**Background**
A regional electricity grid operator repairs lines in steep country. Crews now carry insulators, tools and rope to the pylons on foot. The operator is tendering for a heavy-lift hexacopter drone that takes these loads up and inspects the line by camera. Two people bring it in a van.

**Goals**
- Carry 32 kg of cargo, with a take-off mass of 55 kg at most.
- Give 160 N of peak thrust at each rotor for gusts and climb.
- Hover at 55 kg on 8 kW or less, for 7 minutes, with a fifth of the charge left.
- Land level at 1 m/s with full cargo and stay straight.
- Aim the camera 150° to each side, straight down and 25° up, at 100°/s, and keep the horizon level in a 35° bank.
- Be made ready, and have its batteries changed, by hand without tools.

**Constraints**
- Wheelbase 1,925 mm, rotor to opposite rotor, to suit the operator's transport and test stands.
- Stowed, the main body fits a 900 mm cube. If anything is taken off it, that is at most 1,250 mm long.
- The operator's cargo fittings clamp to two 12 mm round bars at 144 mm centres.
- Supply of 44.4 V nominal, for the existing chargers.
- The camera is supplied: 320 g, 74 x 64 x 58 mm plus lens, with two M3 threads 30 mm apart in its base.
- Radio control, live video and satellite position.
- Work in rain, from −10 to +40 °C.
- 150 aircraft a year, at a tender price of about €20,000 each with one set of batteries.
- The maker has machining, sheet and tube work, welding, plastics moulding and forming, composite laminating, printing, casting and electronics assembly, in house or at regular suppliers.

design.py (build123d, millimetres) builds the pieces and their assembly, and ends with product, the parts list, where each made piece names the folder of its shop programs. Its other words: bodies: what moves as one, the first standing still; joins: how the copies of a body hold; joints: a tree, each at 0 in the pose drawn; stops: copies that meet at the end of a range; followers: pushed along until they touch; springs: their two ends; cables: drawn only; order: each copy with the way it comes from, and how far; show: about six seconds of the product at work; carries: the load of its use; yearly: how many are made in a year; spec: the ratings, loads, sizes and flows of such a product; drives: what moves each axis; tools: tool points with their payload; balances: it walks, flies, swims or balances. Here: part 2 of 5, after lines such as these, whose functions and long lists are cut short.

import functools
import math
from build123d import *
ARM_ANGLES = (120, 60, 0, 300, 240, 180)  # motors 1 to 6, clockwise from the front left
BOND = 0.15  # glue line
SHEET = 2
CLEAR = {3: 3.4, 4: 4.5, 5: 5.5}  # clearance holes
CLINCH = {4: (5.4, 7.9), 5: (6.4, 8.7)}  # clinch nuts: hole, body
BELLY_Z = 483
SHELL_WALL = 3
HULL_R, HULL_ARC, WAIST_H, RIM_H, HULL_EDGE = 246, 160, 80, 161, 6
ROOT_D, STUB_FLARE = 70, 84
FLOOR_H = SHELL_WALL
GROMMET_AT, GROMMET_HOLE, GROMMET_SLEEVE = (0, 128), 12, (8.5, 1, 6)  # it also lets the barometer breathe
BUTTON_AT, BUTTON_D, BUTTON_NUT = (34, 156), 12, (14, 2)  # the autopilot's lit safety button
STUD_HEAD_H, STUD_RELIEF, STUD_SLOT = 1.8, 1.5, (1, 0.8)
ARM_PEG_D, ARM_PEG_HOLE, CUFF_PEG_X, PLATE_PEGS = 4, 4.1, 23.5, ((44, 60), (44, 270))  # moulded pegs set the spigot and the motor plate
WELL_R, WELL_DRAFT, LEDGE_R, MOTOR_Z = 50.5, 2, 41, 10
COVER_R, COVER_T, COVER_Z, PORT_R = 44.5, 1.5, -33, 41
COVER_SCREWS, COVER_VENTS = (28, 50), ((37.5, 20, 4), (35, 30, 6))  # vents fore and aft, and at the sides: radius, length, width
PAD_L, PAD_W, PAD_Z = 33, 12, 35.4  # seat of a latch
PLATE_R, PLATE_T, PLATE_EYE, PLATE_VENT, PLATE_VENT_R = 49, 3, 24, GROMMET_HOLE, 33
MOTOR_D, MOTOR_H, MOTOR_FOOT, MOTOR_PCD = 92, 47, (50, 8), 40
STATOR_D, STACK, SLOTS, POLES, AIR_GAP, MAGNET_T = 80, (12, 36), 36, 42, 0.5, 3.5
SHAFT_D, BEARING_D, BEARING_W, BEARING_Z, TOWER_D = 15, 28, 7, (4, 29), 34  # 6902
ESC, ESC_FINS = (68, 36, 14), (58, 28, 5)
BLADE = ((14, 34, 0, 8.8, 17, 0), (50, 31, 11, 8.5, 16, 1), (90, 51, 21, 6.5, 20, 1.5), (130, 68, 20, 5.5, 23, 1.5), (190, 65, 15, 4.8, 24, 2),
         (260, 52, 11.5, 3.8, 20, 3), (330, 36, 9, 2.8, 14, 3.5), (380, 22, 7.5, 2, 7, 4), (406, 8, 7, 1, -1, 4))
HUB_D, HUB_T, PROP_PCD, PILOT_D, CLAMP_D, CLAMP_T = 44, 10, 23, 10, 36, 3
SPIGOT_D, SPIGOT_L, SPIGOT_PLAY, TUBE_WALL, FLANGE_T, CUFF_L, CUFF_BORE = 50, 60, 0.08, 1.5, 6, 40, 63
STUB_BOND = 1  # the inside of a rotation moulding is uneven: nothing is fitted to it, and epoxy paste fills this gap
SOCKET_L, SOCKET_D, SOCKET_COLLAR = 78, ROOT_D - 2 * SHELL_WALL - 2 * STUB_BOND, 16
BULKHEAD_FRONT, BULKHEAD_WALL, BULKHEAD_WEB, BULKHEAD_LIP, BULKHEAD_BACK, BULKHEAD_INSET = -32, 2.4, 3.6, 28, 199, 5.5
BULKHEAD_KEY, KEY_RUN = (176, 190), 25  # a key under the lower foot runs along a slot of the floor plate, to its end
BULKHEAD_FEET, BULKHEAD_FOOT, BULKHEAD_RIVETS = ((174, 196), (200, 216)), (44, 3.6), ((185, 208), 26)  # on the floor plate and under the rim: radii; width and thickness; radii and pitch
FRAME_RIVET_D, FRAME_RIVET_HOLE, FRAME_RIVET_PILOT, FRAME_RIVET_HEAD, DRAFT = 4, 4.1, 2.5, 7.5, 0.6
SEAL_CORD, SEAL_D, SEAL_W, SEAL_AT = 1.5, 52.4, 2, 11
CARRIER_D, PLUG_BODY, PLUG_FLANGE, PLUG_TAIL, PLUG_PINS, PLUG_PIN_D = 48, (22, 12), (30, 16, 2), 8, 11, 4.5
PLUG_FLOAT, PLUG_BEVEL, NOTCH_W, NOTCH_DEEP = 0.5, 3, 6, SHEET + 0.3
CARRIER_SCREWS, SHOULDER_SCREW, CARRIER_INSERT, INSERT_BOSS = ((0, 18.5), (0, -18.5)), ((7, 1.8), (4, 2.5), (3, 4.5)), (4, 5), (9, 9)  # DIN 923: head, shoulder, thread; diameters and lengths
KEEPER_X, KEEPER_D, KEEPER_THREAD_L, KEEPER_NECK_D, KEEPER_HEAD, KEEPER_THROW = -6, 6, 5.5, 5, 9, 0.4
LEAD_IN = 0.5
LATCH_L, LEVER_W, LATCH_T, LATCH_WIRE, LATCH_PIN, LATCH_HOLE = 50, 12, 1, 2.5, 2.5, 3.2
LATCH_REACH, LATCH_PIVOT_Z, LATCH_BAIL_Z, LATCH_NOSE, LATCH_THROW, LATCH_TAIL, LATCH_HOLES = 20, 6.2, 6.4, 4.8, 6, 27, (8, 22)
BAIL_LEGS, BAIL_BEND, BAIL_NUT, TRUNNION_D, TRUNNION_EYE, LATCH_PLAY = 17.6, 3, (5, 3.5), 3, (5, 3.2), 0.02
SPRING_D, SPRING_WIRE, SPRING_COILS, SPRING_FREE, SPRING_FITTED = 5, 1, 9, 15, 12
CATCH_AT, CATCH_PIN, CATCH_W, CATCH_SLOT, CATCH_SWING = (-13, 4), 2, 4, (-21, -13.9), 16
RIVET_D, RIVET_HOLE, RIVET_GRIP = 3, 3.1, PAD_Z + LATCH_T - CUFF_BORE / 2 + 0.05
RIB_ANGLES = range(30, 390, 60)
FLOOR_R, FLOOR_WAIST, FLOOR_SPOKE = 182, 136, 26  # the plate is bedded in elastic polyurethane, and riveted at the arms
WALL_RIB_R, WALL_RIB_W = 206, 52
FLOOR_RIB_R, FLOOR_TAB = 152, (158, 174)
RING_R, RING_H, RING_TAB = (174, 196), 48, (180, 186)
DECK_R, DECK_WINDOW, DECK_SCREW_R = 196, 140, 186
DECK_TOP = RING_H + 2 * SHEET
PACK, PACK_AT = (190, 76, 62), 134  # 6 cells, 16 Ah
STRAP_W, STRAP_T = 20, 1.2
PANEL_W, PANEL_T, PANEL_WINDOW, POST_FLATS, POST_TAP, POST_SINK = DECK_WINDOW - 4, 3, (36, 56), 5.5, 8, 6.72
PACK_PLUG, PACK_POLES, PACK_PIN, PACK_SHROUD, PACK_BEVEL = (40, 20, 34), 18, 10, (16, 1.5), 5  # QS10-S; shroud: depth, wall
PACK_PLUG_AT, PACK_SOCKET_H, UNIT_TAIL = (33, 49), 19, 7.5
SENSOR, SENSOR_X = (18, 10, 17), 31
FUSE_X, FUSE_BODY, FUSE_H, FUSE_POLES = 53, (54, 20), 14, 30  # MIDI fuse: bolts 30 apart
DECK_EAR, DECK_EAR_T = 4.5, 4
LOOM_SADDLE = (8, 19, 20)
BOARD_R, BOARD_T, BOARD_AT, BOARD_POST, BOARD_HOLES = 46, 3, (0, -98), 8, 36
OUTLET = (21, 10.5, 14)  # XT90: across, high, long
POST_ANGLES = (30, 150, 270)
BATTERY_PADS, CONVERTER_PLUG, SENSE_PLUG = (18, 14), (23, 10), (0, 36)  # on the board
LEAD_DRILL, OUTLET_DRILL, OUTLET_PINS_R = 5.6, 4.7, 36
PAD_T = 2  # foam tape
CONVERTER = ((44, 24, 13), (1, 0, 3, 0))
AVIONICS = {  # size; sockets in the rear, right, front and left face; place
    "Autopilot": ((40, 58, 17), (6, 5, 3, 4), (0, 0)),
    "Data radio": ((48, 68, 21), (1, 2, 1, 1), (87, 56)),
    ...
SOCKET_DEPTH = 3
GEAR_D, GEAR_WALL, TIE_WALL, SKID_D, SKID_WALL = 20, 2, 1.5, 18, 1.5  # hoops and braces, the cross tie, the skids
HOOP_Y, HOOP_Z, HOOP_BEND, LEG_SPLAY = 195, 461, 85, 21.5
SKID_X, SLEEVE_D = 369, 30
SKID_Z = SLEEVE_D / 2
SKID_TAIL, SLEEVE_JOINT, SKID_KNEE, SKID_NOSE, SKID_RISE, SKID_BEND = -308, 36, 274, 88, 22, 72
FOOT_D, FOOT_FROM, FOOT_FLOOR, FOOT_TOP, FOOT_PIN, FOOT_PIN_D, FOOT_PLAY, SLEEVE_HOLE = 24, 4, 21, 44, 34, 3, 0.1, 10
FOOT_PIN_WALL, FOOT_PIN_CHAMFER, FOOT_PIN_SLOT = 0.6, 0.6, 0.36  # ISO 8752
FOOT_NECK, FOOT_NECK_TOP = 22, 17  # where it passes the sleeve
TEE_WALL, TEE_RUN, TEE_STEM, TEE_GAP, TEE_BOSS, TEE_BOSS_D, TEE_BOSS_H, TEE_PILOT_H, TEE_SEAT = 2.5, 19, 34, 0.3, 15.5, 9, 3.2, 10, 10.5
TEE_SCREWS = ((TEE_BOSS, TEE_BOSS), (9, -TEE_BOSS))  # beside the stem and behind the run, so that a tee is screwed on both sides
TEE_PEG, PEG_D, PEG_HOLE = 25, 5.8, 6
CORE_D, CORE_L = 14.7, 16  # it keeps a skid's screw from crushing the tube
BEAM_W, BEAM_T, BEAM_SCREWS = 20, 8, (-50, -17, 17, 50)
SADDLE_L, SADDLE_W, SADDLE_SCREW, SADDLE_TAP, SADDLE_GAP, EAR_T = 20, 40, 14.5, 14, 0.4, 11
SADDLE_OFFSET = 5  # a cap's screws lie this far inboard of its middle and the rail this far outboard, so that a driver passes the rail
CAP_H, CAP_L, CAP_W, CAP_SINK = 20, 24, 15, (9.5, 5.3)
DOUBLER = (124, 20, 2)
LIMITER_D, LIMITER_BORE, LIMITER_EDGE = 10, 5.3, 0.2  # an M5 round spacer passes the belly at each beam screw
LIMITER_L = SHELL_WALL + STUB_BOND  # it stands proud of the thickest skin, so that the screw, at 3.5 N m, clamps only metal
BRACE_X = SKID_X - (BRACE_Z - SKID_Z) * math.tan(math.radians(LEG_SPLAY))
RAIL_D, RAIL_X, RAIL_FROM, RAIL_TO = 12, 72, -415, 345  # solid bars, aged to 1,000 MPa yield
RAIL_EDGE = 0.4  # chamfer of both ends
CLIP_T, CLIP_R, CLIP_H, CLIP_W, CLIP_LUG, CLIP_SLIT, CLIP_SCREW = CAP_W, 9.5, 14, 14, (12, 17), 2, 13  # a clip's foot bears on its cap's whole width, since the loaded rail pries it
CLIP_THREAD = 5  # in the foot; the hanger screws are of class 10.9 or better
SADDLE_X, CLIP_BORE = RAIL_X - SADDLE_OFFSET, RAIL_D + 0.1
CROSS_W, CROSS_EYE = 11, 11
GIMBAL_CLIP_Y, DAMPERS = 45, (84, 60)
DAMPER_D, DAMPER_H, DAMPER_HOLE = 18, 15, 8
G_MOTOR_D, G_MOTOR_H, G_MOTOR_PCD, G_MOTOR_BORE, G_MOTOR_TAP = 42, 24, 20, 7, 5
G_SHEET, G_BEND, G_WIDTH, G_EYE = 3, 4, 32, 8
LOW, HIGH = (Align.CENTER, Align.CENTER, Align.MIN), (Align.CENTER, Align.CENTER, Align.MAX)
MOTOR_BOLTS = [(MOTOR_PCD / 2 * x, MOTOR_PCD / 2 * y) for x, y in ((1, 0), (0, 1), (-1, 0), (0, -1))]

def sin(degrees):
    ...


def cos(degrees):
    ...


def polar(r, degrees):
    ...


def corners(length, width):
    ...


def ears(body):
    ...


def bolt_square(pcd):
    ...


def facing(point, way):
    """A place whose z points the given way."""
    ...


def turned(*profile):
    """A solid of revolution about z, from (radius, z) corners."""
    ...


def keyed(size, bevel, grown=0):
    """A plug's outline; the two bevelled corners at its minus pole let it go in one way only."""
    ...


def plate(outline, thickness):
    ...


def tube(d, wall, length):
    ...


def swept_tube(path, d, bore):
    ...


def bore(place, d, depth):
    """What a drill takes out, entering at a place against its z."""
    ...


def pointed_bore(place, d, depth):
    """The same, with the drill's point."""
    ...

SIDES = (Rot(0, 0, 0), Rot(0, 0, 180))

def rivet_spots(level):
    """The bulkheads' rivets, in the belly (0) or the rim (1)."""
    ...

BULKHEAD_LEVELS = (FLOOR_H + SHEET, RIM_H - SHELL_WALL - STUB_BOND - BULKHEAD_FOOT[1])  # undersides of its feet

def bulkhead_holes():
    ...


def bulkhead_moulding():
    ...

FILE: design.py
def make_socket_bulkhead():
    """A sleeve round the socket, on a flanged web that leads the arm's bending into the floor plate and the rim's ring, so that the shell carries little of it."""
    with BuildPart() as bulkhead:
        add(bulkhead_moulding())
        add([bore(place * Pos(0, 0, 0.5), d, depth) for place, d, depth in bulkhead_holes()], mode=Mode.SUBTRACT)
    return bulkhead.part


def make_socket_bedding():
    """Epoxy paste, between the socket's collar and the stub."""
    with BuildPart() as paste:
        with Locations((0, 0, -SOCKET_COLLAR)):
            add(tube(SOCKET_D + 2 * STUB_BOND, STUB_BOND, SOCKET_COLLAR))
        with Locations((0, 0, KEEPER_X)):
            Cylinder(KEEPER_D / 2 + 0.25, ROOT_D, rotation=(0, 90, 0), mode=Mode.SUBTRACT)
    return paste.part


def make_foot_bedding():
    """Epoxy paste, between a bulkhead's upper foot and the rim; it sets before the rivets go in."""
    with BuildSketch() as outline:
        with Locations((BULKHEAD_RIVETS[0][1], 0)):
            Rectangle(BULKHEAD_FEET[1][1] - BULKHEAD_FEET[1][0] - 4, BULKHEAD_FOOT[0] - 4)
            with GridLocations(1, BULKHEAD_RIVETS[1], 1, 2):
                Circle(FRAME_RIVET_HOLE / 2, mode=Mode.SUBTRACT)
    return plate(outline.sketch, STUB_BOND)


def make_rim_rivet():
    return blind_rivet(FRAME_RIVET_D, RIM_H + SHEET - BULKHEAD_LEVELS[1], (1.3, 1.3), (3, 1), (4, 0.5), (4, 0), (FRAME_RIVET_D / 2, 0))


def make_belly_rivet():
    r = FRAME_RIVET_HEAD / 2
    return blind_rivet(FRAME_RIVET_D, BULKHEAD_LEVELS[0] + BULKHEAD_FOOT[1], (1.3, 0), (r, 0), (FRAME_RIVET_D / 2, FRAME_RIVET_D / 2 - r))


def blind_rivet(d, grip, *head):
    """As set, through grip below z = 0. head: its corners, from the mandrel's hole outward."""
    r, (eye, top) = d / 2, head[0]
    return turned((0, top - 0.9), (eye, top - 0.9), *head, (r, -grip), (1.43 * r, -grip - 0.2), (1.43 * r, -grip - 0.9), (r, -grip - 1.4), (r - 0.2, -grip - 4), (0, -grip - 4))


def make_plug_carrier():
    """It is bonded into the spigot's end; the tab below clocks it."""
    with BuildSketch() as outline:
        Circle(CARRIER_D / 2 - 0.1)
        Rectangle(NOTCH_W - 0.2, CARRIER_D / 2 + 0.4, align=(Align.CENTER, Align.MAX))
        add(keyed(PLUG_BODY, PLUG_BEVEL, 0.15), mode=Mode.SUBTRACT)
    return plate(outline.sketch, SHEET)


def make_floating_carrier():
    """It floats on two shoulder screws, so that the plug finds its own place and carries none of the arm's load. With the screws out, carrier, plug and loom draw out through the socket."""
    with BuildSketch() as outline:
        Circle(CARRIER_D / 2 - PLUG_FLOAT)
        add(keyed(PLUG_BODY, PLUG_BEVEL, 0.15), mode=Mode.SUBTRACT)
        with Locations(*CARRIER_SCREWS):
            Circle(SHOULDER_SCREW[1][0] / 2 + PLUG_FLOAT, mode=Mode.SUBTRACT)
    return plate(outline.sketch, SHEET)


def make_carrier_screw():
    """Its shoulder bears on z = 0."""
    (head, high), (shoulder, grip), (d, length) = SHOULDER_SCREW
    with BuildPart() as screw:
        add(turned((0, -length), (0.38 * d, -length), (d / 2, 0.12 * d - length), (d / 2, 0), (shoulder / 2, 0), (shoulder / 2, grip), (head / 2, grip), (head / 2, grip + high - 0.3), (head / 2 - 0.3, grip + high), (0, grip + high)))
        with Locations((0, 0, grip + high)):
            Box(head + 1, *STUD_SLOT, align=HIGH, mode=Mode.SUBTRACT)
    return screw.part


def make_carrier_insert():
    with BuildPart() as insert:
        Cylinder(CARRIER_INSERT[0] / 2, CARRIER_INSERT[1], align=HIGH)
        Hole(SHOULDER_SCREW[2][0] / 2)
    return insert.part


def make_motor_plate():
    """The cover's standoffs screw into four M3 holes; the phase leads pass through a vent."""
    with BuildSketch() as outline:
        Circle(PLATE_R)
        Circle(PLATE_EYE / 2, mode=Mode.SUBTRACT)
        with Locations(*MOTOR_BOLTS):
            Circle(CLEAR[4] / 2, mode=Mode.SUBTRACT)
        with Locations(*[polar(PLATE_VENT_R, a + b) for a in (0, 180) for b in (-30, 0, 30, 90)]):
            Circle(PLATE_VENT / 2, mode=Mode.SUBTRACT)
        with Locations(*corners(*COVER_SCREWS)):
            Circle(3 / 2, mode=Mode.SUBTRACT)
        with Locations(*[polar(*peg) for peg in PLATE_PEGS]):
            Circle(ARM_PEG_D / 2 + 0.1, mode=Mode.SUBTRACT)
    return plate(outline.sketch, PLATE_T)


def make_pod_cover():
    """It closes the pod, lets the motor's cooling air in and rain out, and has a window for the speed controller's fins."""
    with BuildSketch() as outline:
        Circle(COVER_R)
        with Locations(*corners(*COVER_SCREWS)):
            Circle(CLEAR[3] / 2, mode=Mode.SUBTRACT)
        RectangleRounded(ESC_FINS[0] + 0.6, ESC_FINS[1] + 0.6, 2, mode=Mode.SUBTRACT)
        for n, (r, *vent) in enumerate(COVER_VENTS):
            with PolarLocations(r, 2, start_angle=90 * n):
                SlotOverall(*vent, rotation=90, mode=Mode.SUBTRACT)
    return plate(outline.sketch, COVER_T)


def make_prop_clamp():
    with BuildSketch() as outline:
        Circle(CLAMP_D / 2)
        Circle(PILOT_D / 2, mode=Mode.SUBTRACT)
        with Locations(*bolt_square(PROP_PCD)):
            Circle(CLEAR[4] / 2, mode=Mode.SUBTRACT)
    return plate(outline.sketch, CLAMP_T)


def blade_section(radius, chord, angle, thickness, lead, rise):
    """A cambered aerofoil across x, its leading edge toward +y."""
    camber = 0.04 * chord * min(angle / 10, 1)
    back = lambda t, side: (-t * chord, 4 * camber * t * (1 - t) + side * thickness * 1.3 * math.sqrt(t) * (1 - t) + side * 0.2 * t)
    stations = (0, 0.03, 0.12, 0.3, 0.55, 0.8, 1)
    with BuildSketch(mode=Mode.PRIVATE) as foil:
        with BuildLine():
            skin = Spline(*[back(t, -1) for t in stations[:0:-1]], *[back(t, 1) for t in stations])
            Line(skin @ 1, skin @ 0)
        make_face()
    return Plane.YZ.offset(radius) * Pos(0, HUB_T / 2 + rise) * Rot(0, 0, angle) * Pos(lead, 0) * foil.sketch


@functools.cache
def make_left_propeller():
    """It turns anticlockwise, seen from above."""
    with BuildPart(mode=Mode.PRIVATE) as blade:
        loft([blade_section(*row) for row in BLADE])
    with BuildPart(mode=Mode.PRIVATE) as propeller:
        Cylinder(HUB_D / 2, HUB_T, align=LOW)
        with PolarLocations(0, 2):
            add(blade.part)
        with Locations((0, 0, HUB_T)):
            Hole(PILOT_D / 2 + 0.05, HUB_T)
            with Locations(*bolt_square(PROP_PCD)):
                Hole(4.2 / 2, HUB_T)
    return propeller.part


def make_right_propeller():
    with BuildPart() as propeller:
        add(mirror(make_left_propeller(), about=Plane.XZ, mode=Mode.PRIVATE))
    return propeller.part


# ---------------------------------------------------------------- rotor drive, as bought


def make_motor_base():
    foot_r, foot_h = MOTOR_FOOT[0] / 2, MOTOR_FOOT[1]
    seat, top = BEARING_D / 2, BEARING_Z[1] + BEARING_W
    with BuildPart() as base:
        add(turned((seat, 0), (foot_r, 0), (foot_r, 4), (STATOR_D / 2 + 3, 4), (STATOR_D / 2 + 3, 6.5), (foot_r, 6.5), (foot_r, foot_h), (TOWER_D / 2 + 1.5, foot_h), (TOWER_D / 2 + 1.5, STACK[0]),
                   (TOWER_D / 2, STACK[0]), (TOWER_D / 2, top), (seat, top), (seat, BEARING_Z[1]), (seat - 1.5, BEARING_Z[1]), (seat - 1.5, BEARING_Z[0] + BEARING_W), (seat, BEARING_Z[0] + BEARING_W)))
        with BuildSketch():  # air ways; the three leads leave through one
            with PolarLocations(foot_r + 7, 6):
                SlotOverall(24, 12, rotation=90)
        extrude(amount=foot_h, mode=Mode.SUBTRACT)
        with Locations(*MOTOR_BOLTS):
            Cylinder(4 / 2, foot_h, align=LOW, mode=Mode.SUBTRACT)  # M4
    return base.part


def stator_sketch(d, hub, slots, tooth, root):
    with BuildSketch(mode=Mode.PRIVATE) as iron:
        Circle(root)
        with PolarLocations(d / 2 - 0.7, slots):
            Rectangle(1.2, 0.72 * math.pi * d / slots)
            Rectangle(d / 2 - root, tooth, align=(Align.MAX, Align.CENTER))
        Circle(hub / 2, mode=Mode.SUBTRACT)
    return iron.sketch


def make_motor_stator():
    with BuildPart() as stator:
        with BuildSketch(Plane.XY.offset(STACK[0])):
            add(stator_sketch(STATOR_D - 0.2, TOWER_D, SLOTS, 2.4, 28))
            with PolarLocations(22, 6):
                SlotOverall(14, 5, rotation=90, mode=Mode.SUBTRACT)
        extrude(amount=STACK[1] - STACK[0])
    return stator.part


def make_motor_winding():
    with BuildPart() as winding:
        with BuildSketch(Plane.XY.offset(STACK[0] - 2.5)):
            with PolarLocations(0, SLOTS):
                Polygon((28.5, -2.2), (38.2, -3), (38.2, 3), (28.5, 2.2), align=None)
        extrude(amount=STACK[1] - STACK[0] + 5)
        with Locations((0, 0, STACK[0])), PolarLocations(33, SLOTS):
            Box(12, 2.4, STACK[1] - STACK[0], align=LOW, mode=Mode.SUBTRACT)
        with Locations((0, 0, STACK[0] - 3.5)):  # the ring of wires that joins the coils
            add(tube(66, 3, 1.5))
    return winding.part


def make_motor_bell():
    r, ring, top = MOTOR_D / 2, STATOR_D / 2 + AIR_GAP + MAGNET_T, BEARING_Z[1] + BEARING_W
    shaft, lid = SHAFT_D / 2, MOTOR_H - 3
    with BuildPart() as bell:
        add(turned((3, 1.5), (shaft + 2, 1.5), (shaft + 2, BEARING_Z[0]), (shaft, BEARING_Z[0]), (shaft, top), (shaft + 2, top), (shaft + 2, top + 2), (TOWER_D / 2, top + 2), (TOWER_D / 2, lid - 2.5),
                   (ring, lid - 2.5), (ring, MOTOR_FOOT[1]), (r, MOTOR_FOOT[1]), (r, lid - 1.5), (r - 1.5, lid), (HUB_D / 2 + 6, lid), (HUB_D / 2, MOTOR_H), (PILOT_D / 2, MOTOR_H),
                   (PILOT_D / 2, MOTOR_H + 4.5), (PILOT_D / 2 - LEAD_IN, MOTOR_H + 5), (3, MOTOR_H + 5)))
        with Locations((0, 0, lid - 4.5)), PolarLocations((TOWER_D / 2 + ring) / 2, 8, start_angle=22.5):  # fan blades, which draw air up through the pod and the stator
            Box(ring - TOWER_D / 2 + 1, 2, 2.5, align=LOW)
        with Locations((0, 0, lid - 6.5)), PolarLocations(r, 8):  # it leaves above the pod's rim
            Box(8, 24, 3.8, align=LOW, mode=Mode.SUBTRACT)
        with Locations(*[(x, y, MOTOR_H) for x, y in bolt_square(PROP_PCD)]):
            Hole(4 / 2, MOTOR_H - top - 2)  # M4
    return bell.part


def make_motor_magnets():
    inner = STATOR_D / 2 + AIR_GAP
    with BuildPart() as magnets:
        with Locations((0, 0, STACK[0])):
            add(tube(2 * (inner + MAGNET_T), MAGNET_T, STACK[1] - STACK[0]))
            with PolarLocations(inner, POLES):
                Box(2 * MAGNET_T - 1, 1.2, STACK[1] - STACK[0], align=LOW, mode=Mode.SUBTRACT)
    return magnets.part


def bearing_rings(bore_d, d, width):
    between = bore_d / 2 + 0.32 * (d - bore_d) / 2
    return tube(2 * between, between - bore_d / 2, width), tube(d, d / 2 - between - 0.05, width)


def make_motor_inner_ring():
    return bearing_rings(SHAFT_D, BEARING_D, BEARING_W)[0]


def make_motor_outer_ring():
    return bearing_rings(SHAFT_D, BEARING_D, BEARING_W)[1]


def make_speed_controller():
    """It lies on the pod's cover at z = 0; its heat sink passes through, and the fins stand in the outside air."""
    with BuildPart() as controller:
        Box(*ESC, align=LOW)
        fillet(controller.edges().filter_by(Axis.Z), 4)
        with BuildSketch():
            RectangleRounded(*ESC_FINS[:2], 2)
        extrude(amount=-COVER_T - ESC_FINS[2])
        with Locations((0, 0, -COVER_T)), GridLocations(1, 3.3, 1, 8):
            Box(ESC[0], 2.2, ESC_FINS[2], align=HIGH, mode=Mode.SUBTRACT)
    return controller.part


def make_cover_standoff():
    with BuildPart() as standoff:
        with BuildSketch():
            RegularPolygon(5.5 / 2, 6, major_radius=False)
        extrude(amount=-(MOTOR_Z - PLATE_T - COVER_Z))
        Cylinder(3 / 2, 6, align=LOW)
        with Locations((0, 0, COVER_Z - MOTOR_Z + PLATE_T)):
            Cylinder(3 / 2, 8, align=LOW, mode=Mode.SUBTRACT)
    return standoff.part


def contact_spots():
    """Two power contacts and two for the signal, with their diameters."""
    return [((s * PLUG_PINS / 2, 0), PLUG_PIN_D) for s in (1, -1)] + [((0, s * 2), 1.2) for s in (1, -1)]


def panel_plug(grown):
    """The flange stands on z = 0; the body with its solder cups lies below it, through the panel."""
    with BuildPart(mode=Mode.PRIVATE) as plug:
        with BuildSketch():
            RectangleRounded(*PLUG_FLANGE[:2], 2)
        extrude(amount=PLUG_FLANGE[2])
        extrude(keyed(PLUG_BODY, PLUG_BEVEL), amount=PLUG_TAIL, dir=(0, 0, -1))
        extrude(keyed(PLUG_BODY, PLUG_BEVEL, grown), amount=PLUG_ROOM - PLUG_FLANGE[2] - 0.5, dir=(0, 0, 1))
    return plug.part


PLUG_ROOM = SOCKET_L - SHEET - SPIGOT_L  # between the two carriers
PLUG_NOSE = -1.2  # it lies this far inside the body's outline


def make_body_connector():
    with BuildPart() as female:
        add(panel_plug(PLUG_NOSE))
        chamfer(female.faces().sort_by(Axis.Z)[-1].edges(), 2 * LEAD_IN)
        for at, d in contact_spots():
            with Locations((*at, PLUG_FLANGE[2])):
                Cylinder(d / 2 + 0.02, PLUG_ROOM, align=LOW, mode=Mode.SUBTRACT)
    return female.part


def make_arm_connector():
    with BuildPart() as male:
        add(panel_plug(0))
        with BuildSketch(Plane.XY.offset(PLUG_FLANGE[2])):
            add(keyed(PLUG_BODY, PLUG_BEVEL, PLUG_NOSE + 0.15))
        extrude(amount=PLUG_ROOM, mode=Mode.SUBTRACT)
        for at, d in contact_spots():
            with Locations((*at, PLUG_FLANGE[2])):
                Cylinder(d / 2, 9, align=LOW)
    return male.part


def make_joint_seal():
    with BuildPart() as ring:
        Torus((SPIGOT_D + SEAL_CORD) / 2, SEAL_CORD / 2)
    return ring.part


def make_latch_base():
    wide, ear = LEVER_W - 2 * LATCH_T - 0.3, LATCH_NOSE - LATCH_T - 0.3
    with BuildPart() as base:
        with Locations(((ear - LATCH_TAIL) / 2, 0, 0)):
            Box(LATCH_TAIL + ear, wide, LATCH_T, align=LOW)
        fillet(base.edges().filter_by(Axis.Z).group_by(Axis.X)[0], wide / 3)
        with BuildSketch(Plane.XZ):  # two ears carry the pivot
            with Locations((0, LATCH_PIVOT_Z)):
                Circle(ear)
            Rectangle(2 * ear, LATCH_PIVOT_Z, align=(Align.CENTER, Align.MIN))
        extrude(amount=wide / 2, both=True)
        with Locations((CATCH_AT[0] - 1, 0, 0)):  # two more stop the lever and carry the catch
            Box(6, wide, LATCH_PIVOT_Z + LATCH_NOSE - LATCH_T, align=LOW)
        with Locations((0, 0, LATCH_T)):
            Box(LATCH_L, wide - 2 * LATCH_T, LATCH_L, align=LOW, mode=Mode.SUBTRACT)
        with Locations(Location((CATCH_AT[0], 0, CATCH_AT[1]), (90, 0, 0))):
            Cylinder(CATCH_PIN / 2, wide)
        with Locations(*[(-x, 0, LATCH_T) for x in LATCH_HOLES]):
            Hole(LATCH_HOLE / 2)
        with Locations(Location((0, 0, LATCH_PIVOT_Z), (90, 0, 0))):
            Cylinder(LATCH_PIN / 2, LEVER_W + 1.4)
            with Locations((0, 0, LEVER_W / 2 + 0.4), (0, 0, -LEVER_W / 2 - 0.4)):
                Cylinder(0.8 * LATCH_PIN, 0.6)
    return base.part


def make_latch_lever():
    top, tail = LATCH_PIVOT_Z + LATCH_NOSE, LATCH_REACH - LATCH_L
    with BuildPart() as lever:
        with BuildSketch(Plane.XZ):  # the flanges, deep at the pivots
            with BuildLine():
                nose = CenterArc((0, LATCH_PIVOT_Z), LATCH_NOSE, -90, 180)
                Polyline(nose @ 1, (0.85 * tail, top), (tail, top + 2 * LATCH_T), (tail, top + LATCH_T), (0.85 * tail, top - LATCH_T), (0.72 * tail, top - 2 * LATCH_T),
                         (-LATCH_THROW - 1, LATCH_BAIL_Z - TRUNNION_D - LATCH_T), nose @ 0)
            make_face()
        extrude(amount=LEVER_W / 2, both=True)
        with Locations((0, 0, top - LATCH_T)):
            Box(2 * LATCH_L, LEVER_W - 2 * LATCH_T, LATCH_L, align=HIGH, mode=Mode.SUBTRACT)
        with Locations((LATCH_NOSE, 0, top)):
            Box(2 * LATCH_NOSE, LEVER_W - 2 * LATCH_T, 4 * LATCH_T, mode=Mode.SUBTRACT)
        with Locations((sum(CATCH_SLOT) / 2, 0, top)):
            Box(CATCH_SLOT[1] - CATCH_SLOT[0], CATCH_W + 0.6, 4 * LATCH_T, mode=Mode.SUBTRACT)
        for x, z, d in ((0, LATCH_PIVOT_Z, LATCH_PIN), (-LATCH_THROW, LATCH_BAIL_Z, TRUNNION_D)):
            with Locations(Location((x, 0, z), (90, 0, 0))):
                Cylinder(d / 2 + LATCH_PLAY, 2 * LEVER_W, mode=Mode.SUBTRACT)
    return lever.part

def make_latch_catch():
    """Its spring, undrawn, keeps its barb over the shut lever; the lever pushes it aside as it comes down, and a thumb frees it."""
    (x, z), edge, top = CATCH_AT, CATCH_SLOT[1] - 0.1, LATCH_PIVOT_Z + LATCH_NOSE + 0.1
    with BuildPart() as catch:
        with BuildSketch(Plane.XZ):
            Polygon((x + 1, z), (edge, top - 3), (edge, top), (edge + 1.2, top), (edge + 1.2, top + 0.3), (edge - 0.8, top + 2.6), (edge - 2, top + 2.6), (edge - 2, z + 2), (x - 1, z - 1), align=None)
            with Locations(CATCH_AT):
                Circle(1.8)
                Circle(CATCH_PIN / 2 + LATCH_PLAY, mode=Mode.SUBTRACT)
        extrude(amount=CATCH_W / 2, both=True)
    return catch.part


BAIL_LINE = Vector(LATCH_REACH - LATCH_WIRE / 2 + LATCH_THROW, (ROOT_D + LATCH_WIRE) / 2 - PAD_Z - LATCH_BAIL_Z)  # from the trunnion down to the bar
SPRING_SEATS = [facing((-TRUNNION_EYE[1] / 2, side * BAIL_LEGS / 2, 0), (-1, 0, 0)) for side in (1, -1)]


def make_latch_trunnion():
    """It turns in the lever, about y; the bail's legs slide through its two eyes, along x."""
    with BuildPart() as trunnion:
        Cylinder(TRUNNION_D / 2, BAIL_LEGS - LATCH_WIRE - 0.5, rotation=(90, 0, 0))
        with GridLocations(1, BAIL_LEGS, 1, 2):
            Cylinder(TRUNNION_EYE[0] / 2, TRUNNION_EYE[1], rotation=(0, 90, 0))
            Cylinder(LATCH_WIRE / 2 + 0.05, LATCH_L, rotation=(0, 90, 0), mode=Mode.SUBTRACT)
    return trunnion.part


def make_latch_bail():
    """Drawn about the trunnion: a U of wire, whose bar lies behind the keeper. A locked nut on each leg seats its spring."""
    seat, leg = TRUNNION_EYE[1] / 2 + SPRING_FITTED, BAIL_LEGS / 2
    tail = -seat - BAIL_NUT[1] - 1
    with BuildPart() as bail:
        with BuildLine() as path:
            FilletPolyline((tail, leg), (BAIL_LINE.length, leg), (BAIL_LINE.length, -leg), (tail, -leg), radius=BAIL_BEND)
        with BuildSketch(Plane.YZ.offset(tail)), Locations((leg, 0)):
            Circle(LATCH_WIRE / 2)
        sweep(path=path.wire())
        with BuildSketch(Plane.YZ.offset(-seat)), GridLocations(BAIL_LEGS, 1, 2, 1):
            RegularPolygon(BAIL_NUT[0] / 2, 6, major_radius=False, rotation=30)
        extrude(amount=-BAIL_NUT[1])
    return bail.part


def make_latch_spring():
    """As fitted, its ends ground flat."""
    with BuildPart() as spring:
        with BuildLine() as path:
            coil = Helix(SPRING_FITTED / SPRING_COILS, SPRING_FITTED, (SPRING_D - SPRING_WIRE) / 2)
        with BuildSketch(Plane(coil @ 0, z_dir=coil % 0)):
            Circle(SPRING_WIRE / 2)
        sweep(path=path.wire(), is_frenet=True)
        Box(2 * SPRING_D, 2 * SPRING_D, SPRING_FITTED, align=LOW, mode=Mode.INTERSECT)
    return spring.part


def make_latch_rivet():
    return blind_rivet(RIVET_D, RIVET_GRIP, (1, 1.3), (2.2, 1), (3.15, 0.45), (3.15, 0), (RIVET_D / 2, 0))


# ---------------------------------------------------------------- inside the body


def make_floor_plate():
    """A star with a spoke to each floor rib, and a tongue that ties each arm's bulkhead to the others."""
    tips = [[Vector(FLOOR_R, side * FLOOR_SPOKE / 2).rotate(Axis.Z, a) for side in (-1, 1)] for a in RIB_ANGLES]
    with BuildSketch() as outline:
        with BuildLine():
            for k, a in enumerate(RIB_ANGLES):
                Line(*tips[k])
                ThreePointArc(tips[k][1], polar(FLOOR_WAIST, a + 30), tips[(k + 1) % len(tips)][0])
        make_face()
        fillet(outline.vertices(), 3)
        with PolarLocations(BULKHEAD_FEET[0][1], len(ARM_ANGLES)):
            RectangleRounded(FLOOR_WAIST, BULKHEAD_FOOT[0], 3, align=(Align.MAX, Align.CENTER))
        fillet(outline.vertices().filter_by(lambda v: math.hypot(v.X, v.Y) < FLOOR_WAIST + 10), 8)
        with PolarLocations(BULKHEAD_KEY[1] + BOND, len(ARM_ANGLES)):  # for the bulkheads' keys
            Rectangle(BULKHEAD_KEY[1] - BULKHEAD_KEY[0] + KEY_RUN + 1, BULKHEAD_WEB + 2 * BOND, align=(Align.MAX, Align.CENTER), mode=Mode.SUBTRACT)
        for spots, d in ((rivet_spots(0), FRAME_RIVET_HOLE), (PANEL_POSTS, CLEAR[3] + 1)):
            with Locations(*spots):
                Circle(d / 2, mode=Mode.SUBTRACT)
        with Locations(BUTTON_AT):
            Circle(BUTTON_NUT[0] / 2 + 4, mode=Mode.SUBTRACT)
        with PolarLocations(sum(FLOOR_TAB) / 2, len(RIB_ANGLES), start_angle=RIB_ANGLES[0]):
            Rectangle(FLOOR_TAB[1] - FLOOR_TAB[0] + 0.3, SHEET + 0.3, mode=Mode.SUBTRACT)
        with Locations(GROMMET_AT):
            Circle(GROMMET_HOLE, mode=Mode.SUBTRACT)
    return plate(outline.sketch, SHEET)


def make_floor_rib():
    """Drawn flat: x is the radius, y the height over the belly."""
    foot, step = FLOOR_H + SHEET, FLOOR_H + 14
    with BuildSketch() as outline:
        Polygon((FLOOR_RIB_R, foot), (FLOOR_TAB[0], foot), (FLOOR_TAB[0], FLOOR_H + BOND), (FLOOR_TAB[1], FLOOR_H + BOND), (FLOOR_TAB[1], foot), (FLOOR_R, foot), (FLOOR_R, step), (WALL_RIB_R, step + 6),
                (WALL_RIB_R, RING_H), (RING_TAB[1], RING_H), (RING_TAB[1], RING_H + SHEET - BOND), (RING_TAB[0], RING_H + SHEET - BOND), (RING_TAB[0], RING_H), (RING_R[0], RING_H),
                (FLOOR_RIB_R, foot + 6), align=None)
        for at, d in (((169, 18), 15), ((189, 34), 17)):
            with Locations(at):
                Circle(d / 2, mode=Mode.SUBTRACT)
    return plate(outline.sketch, SHEET)


def make_wall_rib():
    """Drawn flat: y is the height over the belly. It stands from the floor to the rim, between two arms."""
    low, high, waist = FLOOR_H, RIM_H - SHELL_WALL - STUB_BOND, WALL_RIB_W / 2 - 4
    with BuildSketch() as outline:
        with BuildLine():
            Polyline((-waist, low + 16), (-WALL_RIB_W / 2, low + 6), (-WALL_RIB_W / 2, low), (0, low))
            Polyline((-waist, low + 16), (-waist, high - 16), (-WALL_RIB_W / 2, high - 6), (-WALL_RIB_W / 2, high), (0, high))
            mirror(about=Plane.YZ)
        make_face()
        for y0, y1 in ((low + 6, low + 19), (RING_H + 8, RING_H + 50), (RING_H + 57, high - 9)):
            with Locations((0, (y0 + y1) / 2)):
                RectangleRounded(2 * waist - 14, y1 - y0, 3, mode=Mode.SUBTRACT)
    return plate(outline.sketch, SHEET)


def make_deck_ring():
    with BuildSketch() as outline:
        Circle(RING_R[1])
        Circle(RING_R[0], mode=Mode.SUBTRACT)
        with PolarLocations(sum(RING_TAB) / 2, len(RIB_ANGLES), start_angle=RIB_ANGLES[0]):
            Rectangle(RING_TAB[1] - RING_TAB[0] + 0.3, SHEET + 0.3, mode=Mode.SUBTRACT)
        with Locations(*bolt_square(2 * DECK_SCREW_R)):
            Circle(CLINCH[4][0] / 2, mode=Mode.SUBTRACT)
    return plate(outline.sketch, SHEET)


QUARTERS = [Rot(0, 0, a) for a in range(0, 360, 90)]


def make_battery_deck():
    """Nothing is wired to it: it lifts out round the power panel."""
    with BuildSketch() as outline:
        Circle(DECK_R)
        RectangleRounded(DECK_WINDOW, DECK_WINDOW, 6, mode=Mode.SUBTRACT)
        with Locations(*bolt_square(2 * DECK_SCREW_R)):
            Circle(CLEAR[4] / 2, mode=Mode.SUBTRACT)
        with Locations(*QUARTERS):
            with Locations((0, PACK_AT)):
                with GridLocations(PACK[0] + STRAP_T, 1, 2, 1):  # for the straps
                    RectangleRounded(3, STRAP_W + 4, 1, mode=Mode.SUBTRACT)
                with GridLocations(1, PACK[1] + STRAP_T, 1, 2):
                    RectangleRounded(STRAP_W + 4, 3, 1, mode=Mode.SUBTRACT)
                with GridLocations(26, 1, 6, 1):
                    SlotOverall(PACK[1] - 22, 15, rotation=90, mode=Mode.SUBTRACT)
            with Locations((0, (DECK_WINDOW / 2 + PACK_AT - PACK[1] / 2) / 2)), GridLocations(76, 1, 2, 1):
                SlotOverall(62, 12, mode=Mode.SUBTRACT)
    return plate(outline.sketch, SHEET)


PANEL_SOCKETS = [Pos(x, y) * SIDES[x * y < 0] for x, y in corners(2 * PACK_PLUG_AT[0], 2 * PACK_PLUG_AT[1])]
PANEL_POSTS = [(x + ear, y) for x, y in corners(2 * PACK_PLUG_AT[0], 2 * PACK_PLUG_AT[1]) for ear, _ in ears(PACK_PLUG)]
PANEL_FUSES = [Pos(side * FUSE_X, 0) * Rot(0, 0, 90) for side in (1, -1)]


def make_power_panel():
    """It lies in the deck's window, and carries the fuses and the current sensors. Each pack's socket stands on two posts of its own, which take the plug's push and pull straight to the belly."""
    with BuildSketch() as outline:
        RectangleRounded(PANEL_W, PANEL_W, 4)
        RectangleRounded(*PANEL_WINDOW, 6, mode=Mode.SUBTRACT)
        for places, body in ((PANEL_SOCKETS, PACK_PLUG), (PANEL_FUSES, FUSE_BODY)):
            with Locations(*places):
                RectangleRounded(body[0] + 0.6, body[1] + 0.6, 2, mode=Mode.SUBTRACT)
                with Locations(*ears(body)):
                    Circle(CLEAR[3] / 2, mode=Mode.SUBTRACT)
    return plate(outline.sketch, PANEL_T)


PANEL_POST_L = DECK_TOP - PANEL_T - DECK_EAR_T - FLOOR_H - SHEET


def make_panel_post():
    with BuildPart() as post:
        with BuildSketch():
            RegularPolygon(POST_FLATS / 2, 6, major_radius=False)
        extrude(amount=PANEL_POST_L)
        with Locations((0, 0, 0), (0, 0, PANEL_POST_L)):
            Cylinder(3 / 2, 2 * POST_TAP, mode=Mode.SUBTRACT)  # M3
    return post.part


def doubler_sketch(hole):
    with BuildSketch(mode=Mode.PRIVATE) as outline:
        RectangleRounded(*DOUBLER[:2], 4)
        with Locations(*[(x, 0) for x in BEAM_SCREWS]):
            Circle(hole / 2, mode=Mode.SUBTRACT)
    return outline.sketch


def make_gear_doubler():
    return plate(doubler_sketch(CLINCH[5][0]), DOUBLER[2])


def make_compression_limiter():
    """Bonded into the belly with epoxy, flush outside. The beam bears on one end and the doubler on the other; both ends stay free of glue."""
    with BuildPart() as limiter:
        add(tube(LIMITER_D, (LIMITER_D - LIMITER_BORE) / 2, LIMITER_L))
        chamfer(limiter.edges().filter_by(GeomType.CIRCLE), LIMITER_EDGE)
    return limiter.part


def make_doubler_bedding():
    """Epoxy paste, between a doubler and the belly's uneven inside."""
    return plate(doubler_sketch(LIMITER_D), STUB_BOND)


def make_power_board():
    with BuildSketch() as outline:
        Circle(BOARD_R)
        with Locations(*[polar(BOARD_HOLES, a) for a in POST_ANGLES]):
            Circle(3.2 / 2, mode=Mode.SUBTRACT)
        with GridLocations(1, BATTERY_PADS[1], 1, 2):  # a slot for each pole takes the leads of both strings
            SlotCenterToCenter(BATTERY_PADS[0], LEAD_DRILL, mode=Mode.SUBTRACT)
        with PolarLocations(OUTLET_PINS_R, len(ARM_ANGLES)), GridLocations(1, PLUG_PINS, 1, 2):
            Circle(OUTLET_DRILL / 2, mode=Mode.SUBTRACT)
    return plate(outline.sketch, BOARD_T)


def xt_housing(length):
    """An XT90 housing that lies along x on z = 0; the two bevelled edges at its minus pole, toward -y, key it."""
    with BuildPart(mode=Mode.PRIVATE) as housing:
        Box(length, *OUTLET[:2], align=(Align.MIN, Align.CENTER, Align.MIN))
        chamfer(housing.edges().filter_by(Axis.X).group_by(Axis.Y)[0], 3)
    return housing.part


def make_power_outlet():
    with BuildPart() as outlet:
        add(xt_housing(OUTLET[2]))
        with Locations(*[facing((OUTLET[2], s * PLUG_PINS / 2, OUTLET[1] / 2), (1, 0, 0)) for s in (1, -1)]):
            Hole(PLUG_PIN_D / 2, 10)
        with Locations((OUTLET_PINS_R - BOARD_R + OUTLET[2], 0, 0)), GridLocations(1, PLUG_PINS, 1, 2):  # its legs
            Cylinder(PLUG_PIN_D / 2, BOARD_T + 1, align=HIGH)
    return outlet.part


def make_loom_plug():
    with BuildPart() as plug:
        add(xt_housing(OUTLET[2] + 4))
        with Locations(*[facing((0, s * PLUG_PINS / 2, OUTLET[1] / 2), (-1, 0, 0)) for s in (1, -1)]):
            Cylinder(PLUG_PIN_D / 2, 9, align=LOW)
    return plug.part


def deck_unit(body, height, eye):
    """It stands through the power panel, whose top is z = 0. Two screws from above, through its eyes, draw its flange up."""
    with BuildPart(mode=Mode.PRIVATE) as unit:
        with BuildSketch(Plane.XY.offset(-UNIT_TAIL)):
            RectangleRounded(*body[:2], 2)
        extrude(amount=UNIT_TAIL + height)
        with BuildSketch(Plane.XY.offset(-PANEL_T)):
            RectangleRounded(body[0] + 4 * DECK_EAR - 2, body[1] + 2, 3)
            with Locations(*ears(body)):
                Circle(eye / 2, mode=Mode.SUBTRACT)
        extrude(amount=-DECK_EAR_T)
    return unit.part


def make_pack_socket():
    """The aircraft's half: two pins, sunk in a keyed shroud."""
    depth, wall = PACK_SHROUD
    with BuildPart() as male:
        add(deck_unit(PACK_PLUG, PACK_SOCKET_H, CLEAR[3]))
        with BuildSketch(Plane.XY.offset(PACK_SOCKET_H)):
            add(keyed(PACK_PLUG, PACK_BEVEL, -wall))
        extrude(amount=-depth, mode=Mode.SUBTRACT)
        with Locations((0, 0, PACK_SOCKET_H - depth)), GridLocations(PACK_POLES, 1, 2, 1):
            Cylinder(PACK_PIN / 2, depth - 5, align=LOW)
    return male.part


def make_current_sensor():
    """It sticks under the panel on z = 0; a string's minus lead runs through it along y."""
    with BuildPart() as sensor:
        Box(*SENSOR, align=HIGH)
        fillet(sensor.edges().filter_by(Axis.Y).group_by(Axis.Z)[0], 4)
        with Locations(Location((0, 0, -SENSOR[2] / 2), (90, 0, 0))):
            Hole(9 / 2)
    return sensor.part


def make_safety_button():
    """Its bezel lies against the belly on z = 0."""
    r = BUTTON_D / 2
    return turned((0, -2.5), (r - 2, -2.5), (r - 2, -1.5), (r, -1.5), (r + 1, -0.7), (r + 1, 0), (r, 0), (r, 11), (r - 1, 11), (r - 1, 17), (0, 17))


def make_button_nut():
    return panel_nut(BUTTON_D, *BUTTON_NUT)


def make_string_fuse():
    with BuildPart() as holder:
        add(deck_unit(FUSE_BODY, FUSE_H, 3))  # M3
        chamfer(holder.faces().sort_by(Axis.Z)[-1].edges(), 1.5)
    return holder.part


def make_loom_saddle():
    """It sticks under the deck's ring on z = 0; the loom runs along x."""
    with BuildPart() as saddle:
        with BuildSketch(Plane.YZ):
            Rectangle(*LOOM_SADDLE[1:], align=(Align.CENTER, Align.MAX))
            with Locations((0, 1.5 - LOOM_SADDLE[2])):
                RectangleRounded(LOOM_SADDLE[1] - 3, 8, 1.5, align=(Align.CENTER, Align.MIN), mode=Mode.SUBTRACT)
            with Locations((0, -1.5)):
                Rectangle(LOOM_SADDLE[1] - 3, LOOM_SADDLE[2] - 12.5, align=(Align.CENTER, Align.MAX), mode=Mode.SUBTRACT)
        extrude(amount=LOOM_SADDLE[0] / 2, both=True)
    return saddle.part


def make_cable_tie():
    """It draws the sleeve of the belly's grommet onto the gimbal's leads."""
    with BuildPart() as tie:
        add(tube(GROMMET_SLEEVE[0] + 2, 1, 2.5))
        with Locations((GROMMET_SLEEVE[0] / 2 + 0.3, 0, 0)):
            Box(3.5, 4.5, 4.5, align=(Align.MIN, Align.CENTER, Align.MIN))
    return tie.part


def make_pack_plug():
    """The pack's half, and so the live one: its two sleeves lie deep in a keyed nose. Its shoulder is z = 0."""
    depth, wall = PACK_SHROUD
    with BuildPart() as female:
        extrude(keyed(PACK_PLUG, PACK_BEVEL, -wall - 0.15), amount=depth - 0.5, dir=(0, 0, -1))
        chamfer(female.faces().sort_by(Axis.Z)[0].edges(), LEAD_IN)
        with BuildSketch():
            RectangleRounded(*PACK_PLUG[:2], 2)
        extrude(amount=PACK_PLUG[2] - depth)
        with GridLocations(PACK_POLES, 1, 2, 1):
            Cylinder(PACK_PIN / 2, depth, align=HIGH, mode=Mode.SUBTRACT)
    return female.part


def make_board_post():
    return turned((0, 0), (7, 0), (7, 1.5), (3, 1.5), (3, BOARD_POST), (3 / 2, BOARD_POST), (3 / 2, 1.5), (0, 1.5))


def make_battery_pack():
    with BuildPart() as pack:
        Box(*PACK, align=LOW)
        fillet(pack.edges().filter_by(Axis.X), 4)
    return pack.part


def strap(width, grown=0):
    """Round a pack and the deck under it; grown lays it over another strap."""
    with BuildPart(mode=Mode.PRIVATE) as loop:
        with BuildSketch(Plane.XZ):
            with Locations((0, (PACK[2] - SHEET) / 2)):
                RectangleRounded(width + 2 * STRAP_T, PACK[2] + SHEET + 2 * STRAP_T + 2 * grown, STRAP_T)
                Rectangle(width, PACK[2] + SHEET + 2 * grown, mode=Mode.SUBTRACT)
        extrude(amount=STRAP_W / 2, both=True)
    return loop.part


def make_battery_strap():
    return strap(PACK[0])


def make_cross_strap():
    return strap(PACK[1], STRAP_T)


def socket_rows(size, counts):
    """The places of a cased unit's sockets, face by face and anticlockwise; z points out."""
    return [[QUARTERS[side] * Pos((n - (count - 1) / 2) * (size[side % 2] - 8) / count, -size[1 - side % 2] / 2, size[2] / 2) * Rot(90, 0, 0) for n in range(count)]
            for side, count in enumerate(counts)]


def boxed_unit(size, counts):
    with BuildPart(mode=Mode.PRIVATE) as case:
        Box(*size, align=LOW)
        fillet(case.edges().filter_by(Axis.Z), 3)
        chamfer(case.faces().sort_by(Axis.Z)[-1].edges(), 0.8)
        for side, row in enumerate(socket_rows(size, counts)):
            if row:
                with Locations(*row):
                    Box(min((size[side % 2] - 8) / len(row) - 1.2, 10), 6, 2 * SOCKET_DEPTH, mode=Mode.SUBTRACT)
    return case.part


def make_autopilot():
    return boxed_unit(*AVIONICS["Autopilot"][:2])


def make_data_radio():
    with BuildPart() as radio:
        add(boxed_unit(*AVIONICS["Data radio"][:2]))
        with Locations((0, 16, AVIONICS["Data radio"][0][2])), GridLocations(3, 1, 7, 1):  # the fan's grille
            Box(1.5, 18, 2, mode=Mode.SUBTRACT)
    return radio.part


def make_control_receiver():
    return boxed_unit(*AVIONICS["Control receiver"][:2])


def make_satellite_receiver():
    return boxed_unit(*AVIONICS["Satellite receiver"][:2])


def make_converter():
    return boxed_unit(*CONVERTER)


def make_autopilot_pad():
    with BuildSketch() as outline:
        RectangleRounded(*AVIONICS["Autopilot"][0][:2], 3)
        RectangleRounded(*[side - 20 for side in AVIONICS["Autopilot"][0][:2]], 3, mode=Mode.SUBTRACT)
    return plate(outline.sketch, PAD_T)


def make_grommet():
    r, lip, below, above = GROMMET_HOLE / 2, GROMMET_HOLE / 2 + 1.5, -SHELL_WALL - 1.5, 1.5
    return turned((r - 2, above), (r, above), (lip, 0.5), (lip, 0), (r, 0), (r, -SHELL_WALL), (lip, -SHELL_WALL), (lip, below + 1), (r, below), (r - 2, below))


def make_sleeve_grommet():
    with BuildPart() as grommet:
        add([make_grommet(), tube(*GROMMET_SLEEVE)])
    return grommet.part


# ---------------------------------------------------------------- landing gear and rails

LEG_L = (HOOP_Z - SKID_Z) / cos(LEG_SPLAY)  # from the skid's axis to the corner of the hoop
SHOULDER_X = SKID_X - LEG_L * sin(LEG_SPLAY)
BRACE_L, TIE_L = 2 * (HOOP_Y - TEE_SEAT), 2 * (BRACE_X - TEE_SEAT)


def make_leg_hoop():
    """The middle of its top is the origin."""
    foot = Vector(SHOULDER_X, 0) + Vector(sin(LEG_SPLAY), -cos(LEG_SPLAY)) * (LEG_L - FOOT_FLOOR)
    pin = foot - Vector(sin(LEG_SPLAY), -cos(LEG_SPLAY)) * (FOOT_PIN - FOOT_FLOOR)
    with BuildPart() as hoop:
        with BuildLine(Plane.XZ) as path:
            FilletPolyline((-foot.X, foot.Y), (-SHOULDER_X, 0), (SHOULDER_X, 0), (foot.X, foot.Y), radius=HOOP_BEND)
        add(swept_tube(path.wire(), GEAR_D, GEAR_D - 2 * GEAR_WALL))
        with Locations(*[Location((side * pin.X, 0, pin.Y), (90, 0, 0)) for side in (1, -1)]):
            Cylinder(FOOT_PIN_D / 2, FOOT_D, mode=Mode.SUBTRACT)
    return hoop.part


def skid_path(start):
    """Along y from start, then up to the nose."""
    with BuildLine(Plane.YZ, mode=Mode.PRIVATE) as path:
        FilletPolyline((start, 0), (SKID_KNEE, 0), (SKID_KNEE + SKID_NOSE * cos(SKID_RISE), SKID_NOSE * sin(SKID_RISE)), radius=SKID_BEND)
    return path.wire()


def make_skid():
    with BuildPart() as skid:
        add(swept_tube(skid_path(SKID_TAIL), SKID_D, SKID_D - 2 * SKID_WALL))
        with Locations((0, HOOP_Y), (0, -HOOP_Y)):
            Cylinder(CLEAR[5] / 2, FOOT_D, mode=Mode.SUBTRACT)
    return skid.part


def make_skid_core():
    r, end = CORE_D / 2, CORE_L / 2
    with BuildPart() as core:
        add(turned((0, -end), (r, -end), (r, end - 2 * LEAD_IN), (r - 2 * LEAD_IN, end), (0, end)))
        with Locations(Rot(90, 0, 0)):
            Cylinder(CLEAR[5] / 2, SKID_D, mode=Mode.SUBTRACT)
    return core.part


def sleeve_holes(y):
    """For the foot above and its screw's head below."""
    return [(facing((0, y, SKID_Z), (0, 0, 1)), FOOT_NECK - 1, SKID_Z - FOOT_FROM + 0.5), (facing((0, y, -SKID_Z), (0, 0, -1)), SLEEVE_HOLE, SKID_Z / 2 + 1)]


def make_front_sleeve():
    with BuildPart() as sleeve:
        add(swept_tube(skid_path(SLEEVE_JOINT), SLEEVE_D, SKID_D))
        add([pointed_bore(*hole) for hole in sleeve_holes(HOOP_Y)], mode=Mode.SUBTRACT)
    return sleeve.part


def make_rear_sleeve():
    with BuildPart() as sleeve:
        with Locations(facing((0, SKID_TAIL, 0), (0, 1, 0))):
            add(tube(SLEEVE_D, (SLEEVE_D - SKID_D) / 2, SLEEVE_JOINT - SKID_TAIL))
        add([pointed_bore(*hole) for hole in sleeve_holes(-HOOP_Y)], mode=Mode.SUBTRACT)
    return sleeve.part


def make_skid_plug():
    r = 1.03 * (SKID_D / 2 - SKID_WALL)  # squeezed into the tube
    with BuildPart() as plug:
        add(turned((0, 5), (SLEEVE_D / 2 - 2, 5), (SLEEVE_D / 2 - 2, 0), (r, 0), (r, -10), (r - 1, -11), (r - 2, -11), (r - 2, 0), (0, 0)))
        fillet(plug.faces().sort_by(Axis.Z)[-1].edges(), 4)
    return plug.part


def make_tail_plug():
    with BuildPart() as plug:
        add(make_skid_plug())
        with Locations((0, 0, 5)):
            Cone(SKID_D / 2 - 3, SKID_D / 2 - 1, 3, align=HIGH, mode=Mode.SUBTRACT)
    return plug.part


def foot_profile():
    r, seat = FOOT_D / 2, (GEAR_D + FOOT_PLAY) / 2
    return [(5 / 2, FOOT_FROM), (FOOT_NECK / 2, FOOT_FROM), (FOOT_NECK / 2, FOOT_NECK_TOP), (r, FOOT_NECK_TOP), (r, FOOT_TOP - LEAD_IN), (r - LEAD_IN, FOOT_TOP), (seat + LEAD_IN, FOOT_TOP), (seat, FOOT_TOP - LEAD_IN), (seat, FOOT_FLOOR), (5 / 2, FOOT_FLOOR)]


def make_foot_tee():
    """Its saddle sits on the skid, whose axis is y; the leg is pinned in its top."""
    with BuildPart() as foot:
        add(turned(*foot_profile()))  # M5 through the floor
        with Locations(Rot(90, 0, 0)):
            Cylinder(SKID_D / 2, 2 * FOOT_D, mode=Mode.SUBTRACT)
        with Locations(Location((0, 0, FOOT_PIN), (90, 0, 0))):
            Cylinder(FOOT_PIN_D / 2, 2 * FOOT_D, mode=Mode.SUBTRACT)
    return foot.part


def make_foot_pin():
    """ISO 8752, as fitted: it is 3.5 across when free, and its slot closes in the hole. It runs down from z = 0."""
    with BuildPart() as pin:
        with Locations((0, 0, -FOOT_D / 2)):
            Cylinder(FOOT_PIN_D / 2, FOOT_D)
            chamfer(pin.edges().filter_by(GeomType.CIRCLE), FOOT_PIN_CHAMFER, 0.5 * FOOT_PIN_WALL)
            Cylinder(FOOT_PIN_D / 2 - FOOT_PIN_WALL, FOOT_D, mode=Mode.SUBTRACT)
        with Locations((0, -FOOT_PIN_D / 2, -FOOT_D / 2)):
            Box(FOOT_PIN_SLOT, FOOT_PIN_D, FOOT_D, mode=Mode.SUBTRACT)
    return pin.part


def tee_form(d, past=0):
    with BuildPart(mode=Mode.PRIVATE) as form:
        with Locations(Rot(0, 90, 0)):
            Cylinder(d / 2, 2 * (TEE_RUN + past))
        with Locations(Rot(-90, 0, 0) * Rot(0, 0, 90)):
            Cylinder(d / 2, TEE_STEM + past, align=LOW)
    return form.part


def tee_pilots():
    """For tapping screws 3.5, widest where they enter."""
    return [Pos(-x, y) * turned((0, 0), (2.9 / 2, 0), (2.7 / 2, TEE_PILOT_H), (0, TEE_PILOT_H)) for x, y in TEE_SCREWS]


def make_tee_half():
    """Two of them are screwed together round a tube along x and the end of one along y; each takes the heads of two screws and the threads of the other two."""
    heads, pilots = TEE_SCREWS, [(-x, y) for x, y in TEE_SCREWS]
    with BuildPart() as half:
        add(tee_form(GEAR_D + 2 * TEE_WALL))
        for x, y in TEE_SCREWS:
            root = math.copysign(3, y)
            with BuildSketch():
                with Locations((x, y), (-x, y)):
                    Circle(TEE_BOSS_D / 2)
                with Locations((TEE_RUN - 5, root), (5 - TEE_RUN, root), (0, TEE_STEM - 6 if y > 0 else root)):
                    Circle(2)
                make_hull()
            extrude(amount=TEE_BOSS_H)
        with Locations(*pilots):
            Cone(TEE_BOSS_D / 2 - 0.3, TEE_BOSS_D / 2 - 0.7, TEE_PILOT_H, align=LOW)
        add(tee_form(GEAR_D, 1), mode=Mode.SUBTRACT)
        with Locations((0, TEE_PEG, GEAR_D / 2 + 0.5)):
            Cone(PEG_D / 2 - 0.1, PEG_D / 2, GEAR_WALL + 1.5, align=HIGH)
        split(bisect_by=Plane.XY.offset(TEE_GAP))
        with Locations(*heads):
            Hole(3.8 / 2, TEE_PILOT_H)
        add(tee_pilots(), mode=Mode.SUBTRACT)
    return half.part


def peg_spots(length):
    return TEE_PEG - TEE_SEAT, length - TEE_PEG + TEE_SEAT


def pegged_tube(length, wall):
    """The pegs of a tee enter the cross hole at each end."""
    with BuildPart(mode=Mode.PRIVATE) as strut:
        add(tube(GEAR_D, wall, length))
        with Locations(*[Location((0, 0, z), (0, 90, 0)) for z in peg_spots(length)]):
            Cylinder(PEG_HOLE / 2, FOOT_D, mode=Mode.SUBTRACT)
    return strut.part


def make_side_brace():
    return pegged_tube(BRACE_L, GEAR_WALL)


def make_cross_tie():
    return pegged_tube(TIE_L, TIE_WALL)


def make_payload_rail():
    with BuildPart() as rail:
        Cylinder(RAIL_D / 2, RAIL_TO - RAIL_FROM, align=LOW)
        chamfer(rail.edges().filter_by(GeomType.CIRCLE), RAIL_EDGE)
    return rail.part


BEAM_H = BELLY_Z - HOOP_Z - SADDLE_GAP
SADDLE_HOLES = corners(2 * (SADDLE_X - SADDLE_OFFSET), 2 * SADDLE_SCREW)
CAP_HOLES = [(-SADDLE_SCREW, -SADDLE_OFFSET), (SADDLE_SCREW, -SADDLE_OFFSET), (0, SADDLE_OFFSET)]  # across and along the hoop; the last is the hanger's


def beam_sketch():
    with BuildSketch(mode=Mode.PRIVATE) as outline:
        Rectangle(2 * SADDLE_X, BEAM_W)
        with GridLocations(2 * SADDLE_X, 1, 2, 1):
            Rectangle(SADDLE_L, SADDLE_W)
        fillet(outline.vertices().filter_by(lambda v: abs(v.Y) < BEAM_W / 2 + 1), 5.5)
        fillet(outline.vertices().filter_by(lambda v: abs(v.Y) > SADDLE_W / 2 - 0.1), 2)
    return outline.sketch


def make_gear_beam():
    """It lies against the belly on z = 0; the hoop rests in the saddles at its ends."""
    with BuildPart() as beam:
        extrude(beam_sketch(), amount=BEAM_H, dir=(0, 0, 1))
        with Locations((0, 0, BEAM_T)):
            Box(2 * SADDLE_X - SADDLE_L, 2 * SADDLE_W, BEAM_H, align=LOW, mode=Mode.SUBTRACT)
        with Locations(Location((0, 0, BEAM_H + SADDLE_GAP), (0, 90, 0))):
            Cylinder(GEAR_D / 2, 4 * RAIL_X, mode=Mode.SUBTRACT)
        with Locations(*[(x, 0, BEAM_H) for x in BEAM_SCREWS]):
            Hole(CLEAR[5] / 2, BEAM_H)
        with Locations(*[(x, y, BEAM_H) for x, y in SADDLE_HOLES]):
            Hole(4 / 2, SADDLE_TAP)  # M4
            Hole(3.3 / 2, BEAM_H)
    return beam.part


def cap_sketch():
    """About the hoop's axis."""
    with BuildSketch(mode=Mode.PRIVATE) as outline:
        with Locations((0, -SADDLE_GAP)):
            Rectangle(SADDLE_W, EAR_T, align=(Align.CENTER, Align.MAX))
            Rectangle(CAP_W, CAP_H - SADDLE_GAP, align=(Align.CENTER, Align.MAX))
        fillet(outline.vertices().filter_by(lambda v: abs(v.X) < CAP_W / 2 + 0.1 and v.Y > 1 - CAP_H), 3.2)
        Circle(GEAR_D / 2, mode=Mode.SUBTRACT)
    return outline.sketch


def make_hoop_cap():
    with BuildPart() as cap:
        extrude(cap_sketch(), amount=CAP_L / 2, both=True)
        add([bore(facing((x, 0, z), (0, 1, 0)), CLEAR[d], CAP_H) for (x, z), d in zip(CAP_HOLES, (4, 4, CLIP_THREAD))], mode=Mode.SUBTRACT)
        add(bore(facing((0, 0, SADDLE_OFFSET), (0, 1, 0)), CAP_SINK[0], GEAR_D / 2 + CAP_SINK[1]), mode=Mode.SUBTRACT)
    return cap.part


def clip_sketch():
    """About the rail's axis: the flat foot above, the two lugs below."""
    with BuildSketch(mode=Mode.PRIVATE) as outline:
        Circle(CLIP_R)
        Rectangle(CLIP_W, CLIP_H, align=(Align.CENTER, Align.MIN))
        Rectangle(*CLIP_LUG, align=(Align.CENTER, Align.MAX))
        fillet(outline.vertices().filter_by(lambda v: abs(math.hypot(v.X, v.Y) - CLIP_R) < 0.01 and abs(v.Y) > 1), 3.5)
    return outline.sketch


def make_rail_clip():
    with BuildPart() as clip:
        extrude(clip_sketch(), amount=CLIP_T / 2, both=True)
        Hole(CLIP_BORE / 2)
        chamfer(clip.edges().filter_by(GeomType.CIRCLE).filter_by(lambda e: abs(e.radius - CLIP_BORE / 2) < 0.01), LEAD_IN)
        Box(CLIP_SLIT, CLIP_LUG[1] + 1, CLIP_T, align=(Align.CENTER, Align.MAX, Align.CENTER), mode=Mode.SUBTRACT)
        add(bore(facing((0, CLIP_H, 0), (0, 1, 0)), CLIP_THREAD, CLIP_H), mode=Mode.SUBTRACT)  # M5
        add([bore(facing((side * CLIP_R, -CLIP_SCREW, 0), (side, 0, 0)), d, CLIP_R) for side, d in ((1, CLEAR[3]), (-1, 3))], mode=Mode.SUBTRACT)  # M3 in the far lug
    return clip.part


def make_cross_member():
    with BuildSketch() as outline:
        Rectangle(2 * RAIL_X, CROSS_W)
        with GridLocations(2 * RAIL_X, 1, 2, 1):
            Circle(CROSS_EYE)
            Circle(RAIL_D / 2 + 0.1, mode=Mode.SUBTRACT)
    return plate(outline.sketch, SHEET)


# ---------------------------------------------------------------- gimbal

GIMBAL_CLIPS = corners(2 * RAIL_X, 2 * GIMBAL_CLIP_Y)

TETHER_SPOTS = [(side * (DAMPERS[0] / 2 - 8), 0) for side in (1, -1)]
LEAD_HOLE = (0, DAMPERS[1] / 2 + 5)


def make_gimbal_top_plate():
    with BuildSketch() as outline:
        RectangleRounded(2 * RAIL_X + CLIP_W + 2, 2 * GIMBAL_CLIP_Y + CLIP_W + 2, 7)
        with GridLocations(2 * RAIL_X + CLIP_W, 1, 2, 1):
            RectangleRounded(50, 2 * GIMBAL_CLIP_Y - 22, 10, mode=Mode.SUBTRACT)
        for spots, d in ((GIMBAL_CLIPS, CLEAR[CLIP_THREAD]), (corners(*DAMPERS), DAMPER_HOLE), (TETHER_SPOTS, 3), ([LEAD_HOLE], 12)):
            with Locations(*spots):
                Circle(d / 2, mode=Mode.SUBTRACT)
    return plate(outline.sketch, SHEET)


def motor_face_holes():
    with BuildSketch(mode=Mode.PRIVATE) as holes:
        Circle(G_EYE / 2)
        with Locations(*bolt_square(G_MOTOR_PCD)):
            Circle(CLEAR[3] / 2)
    return holes.sketch
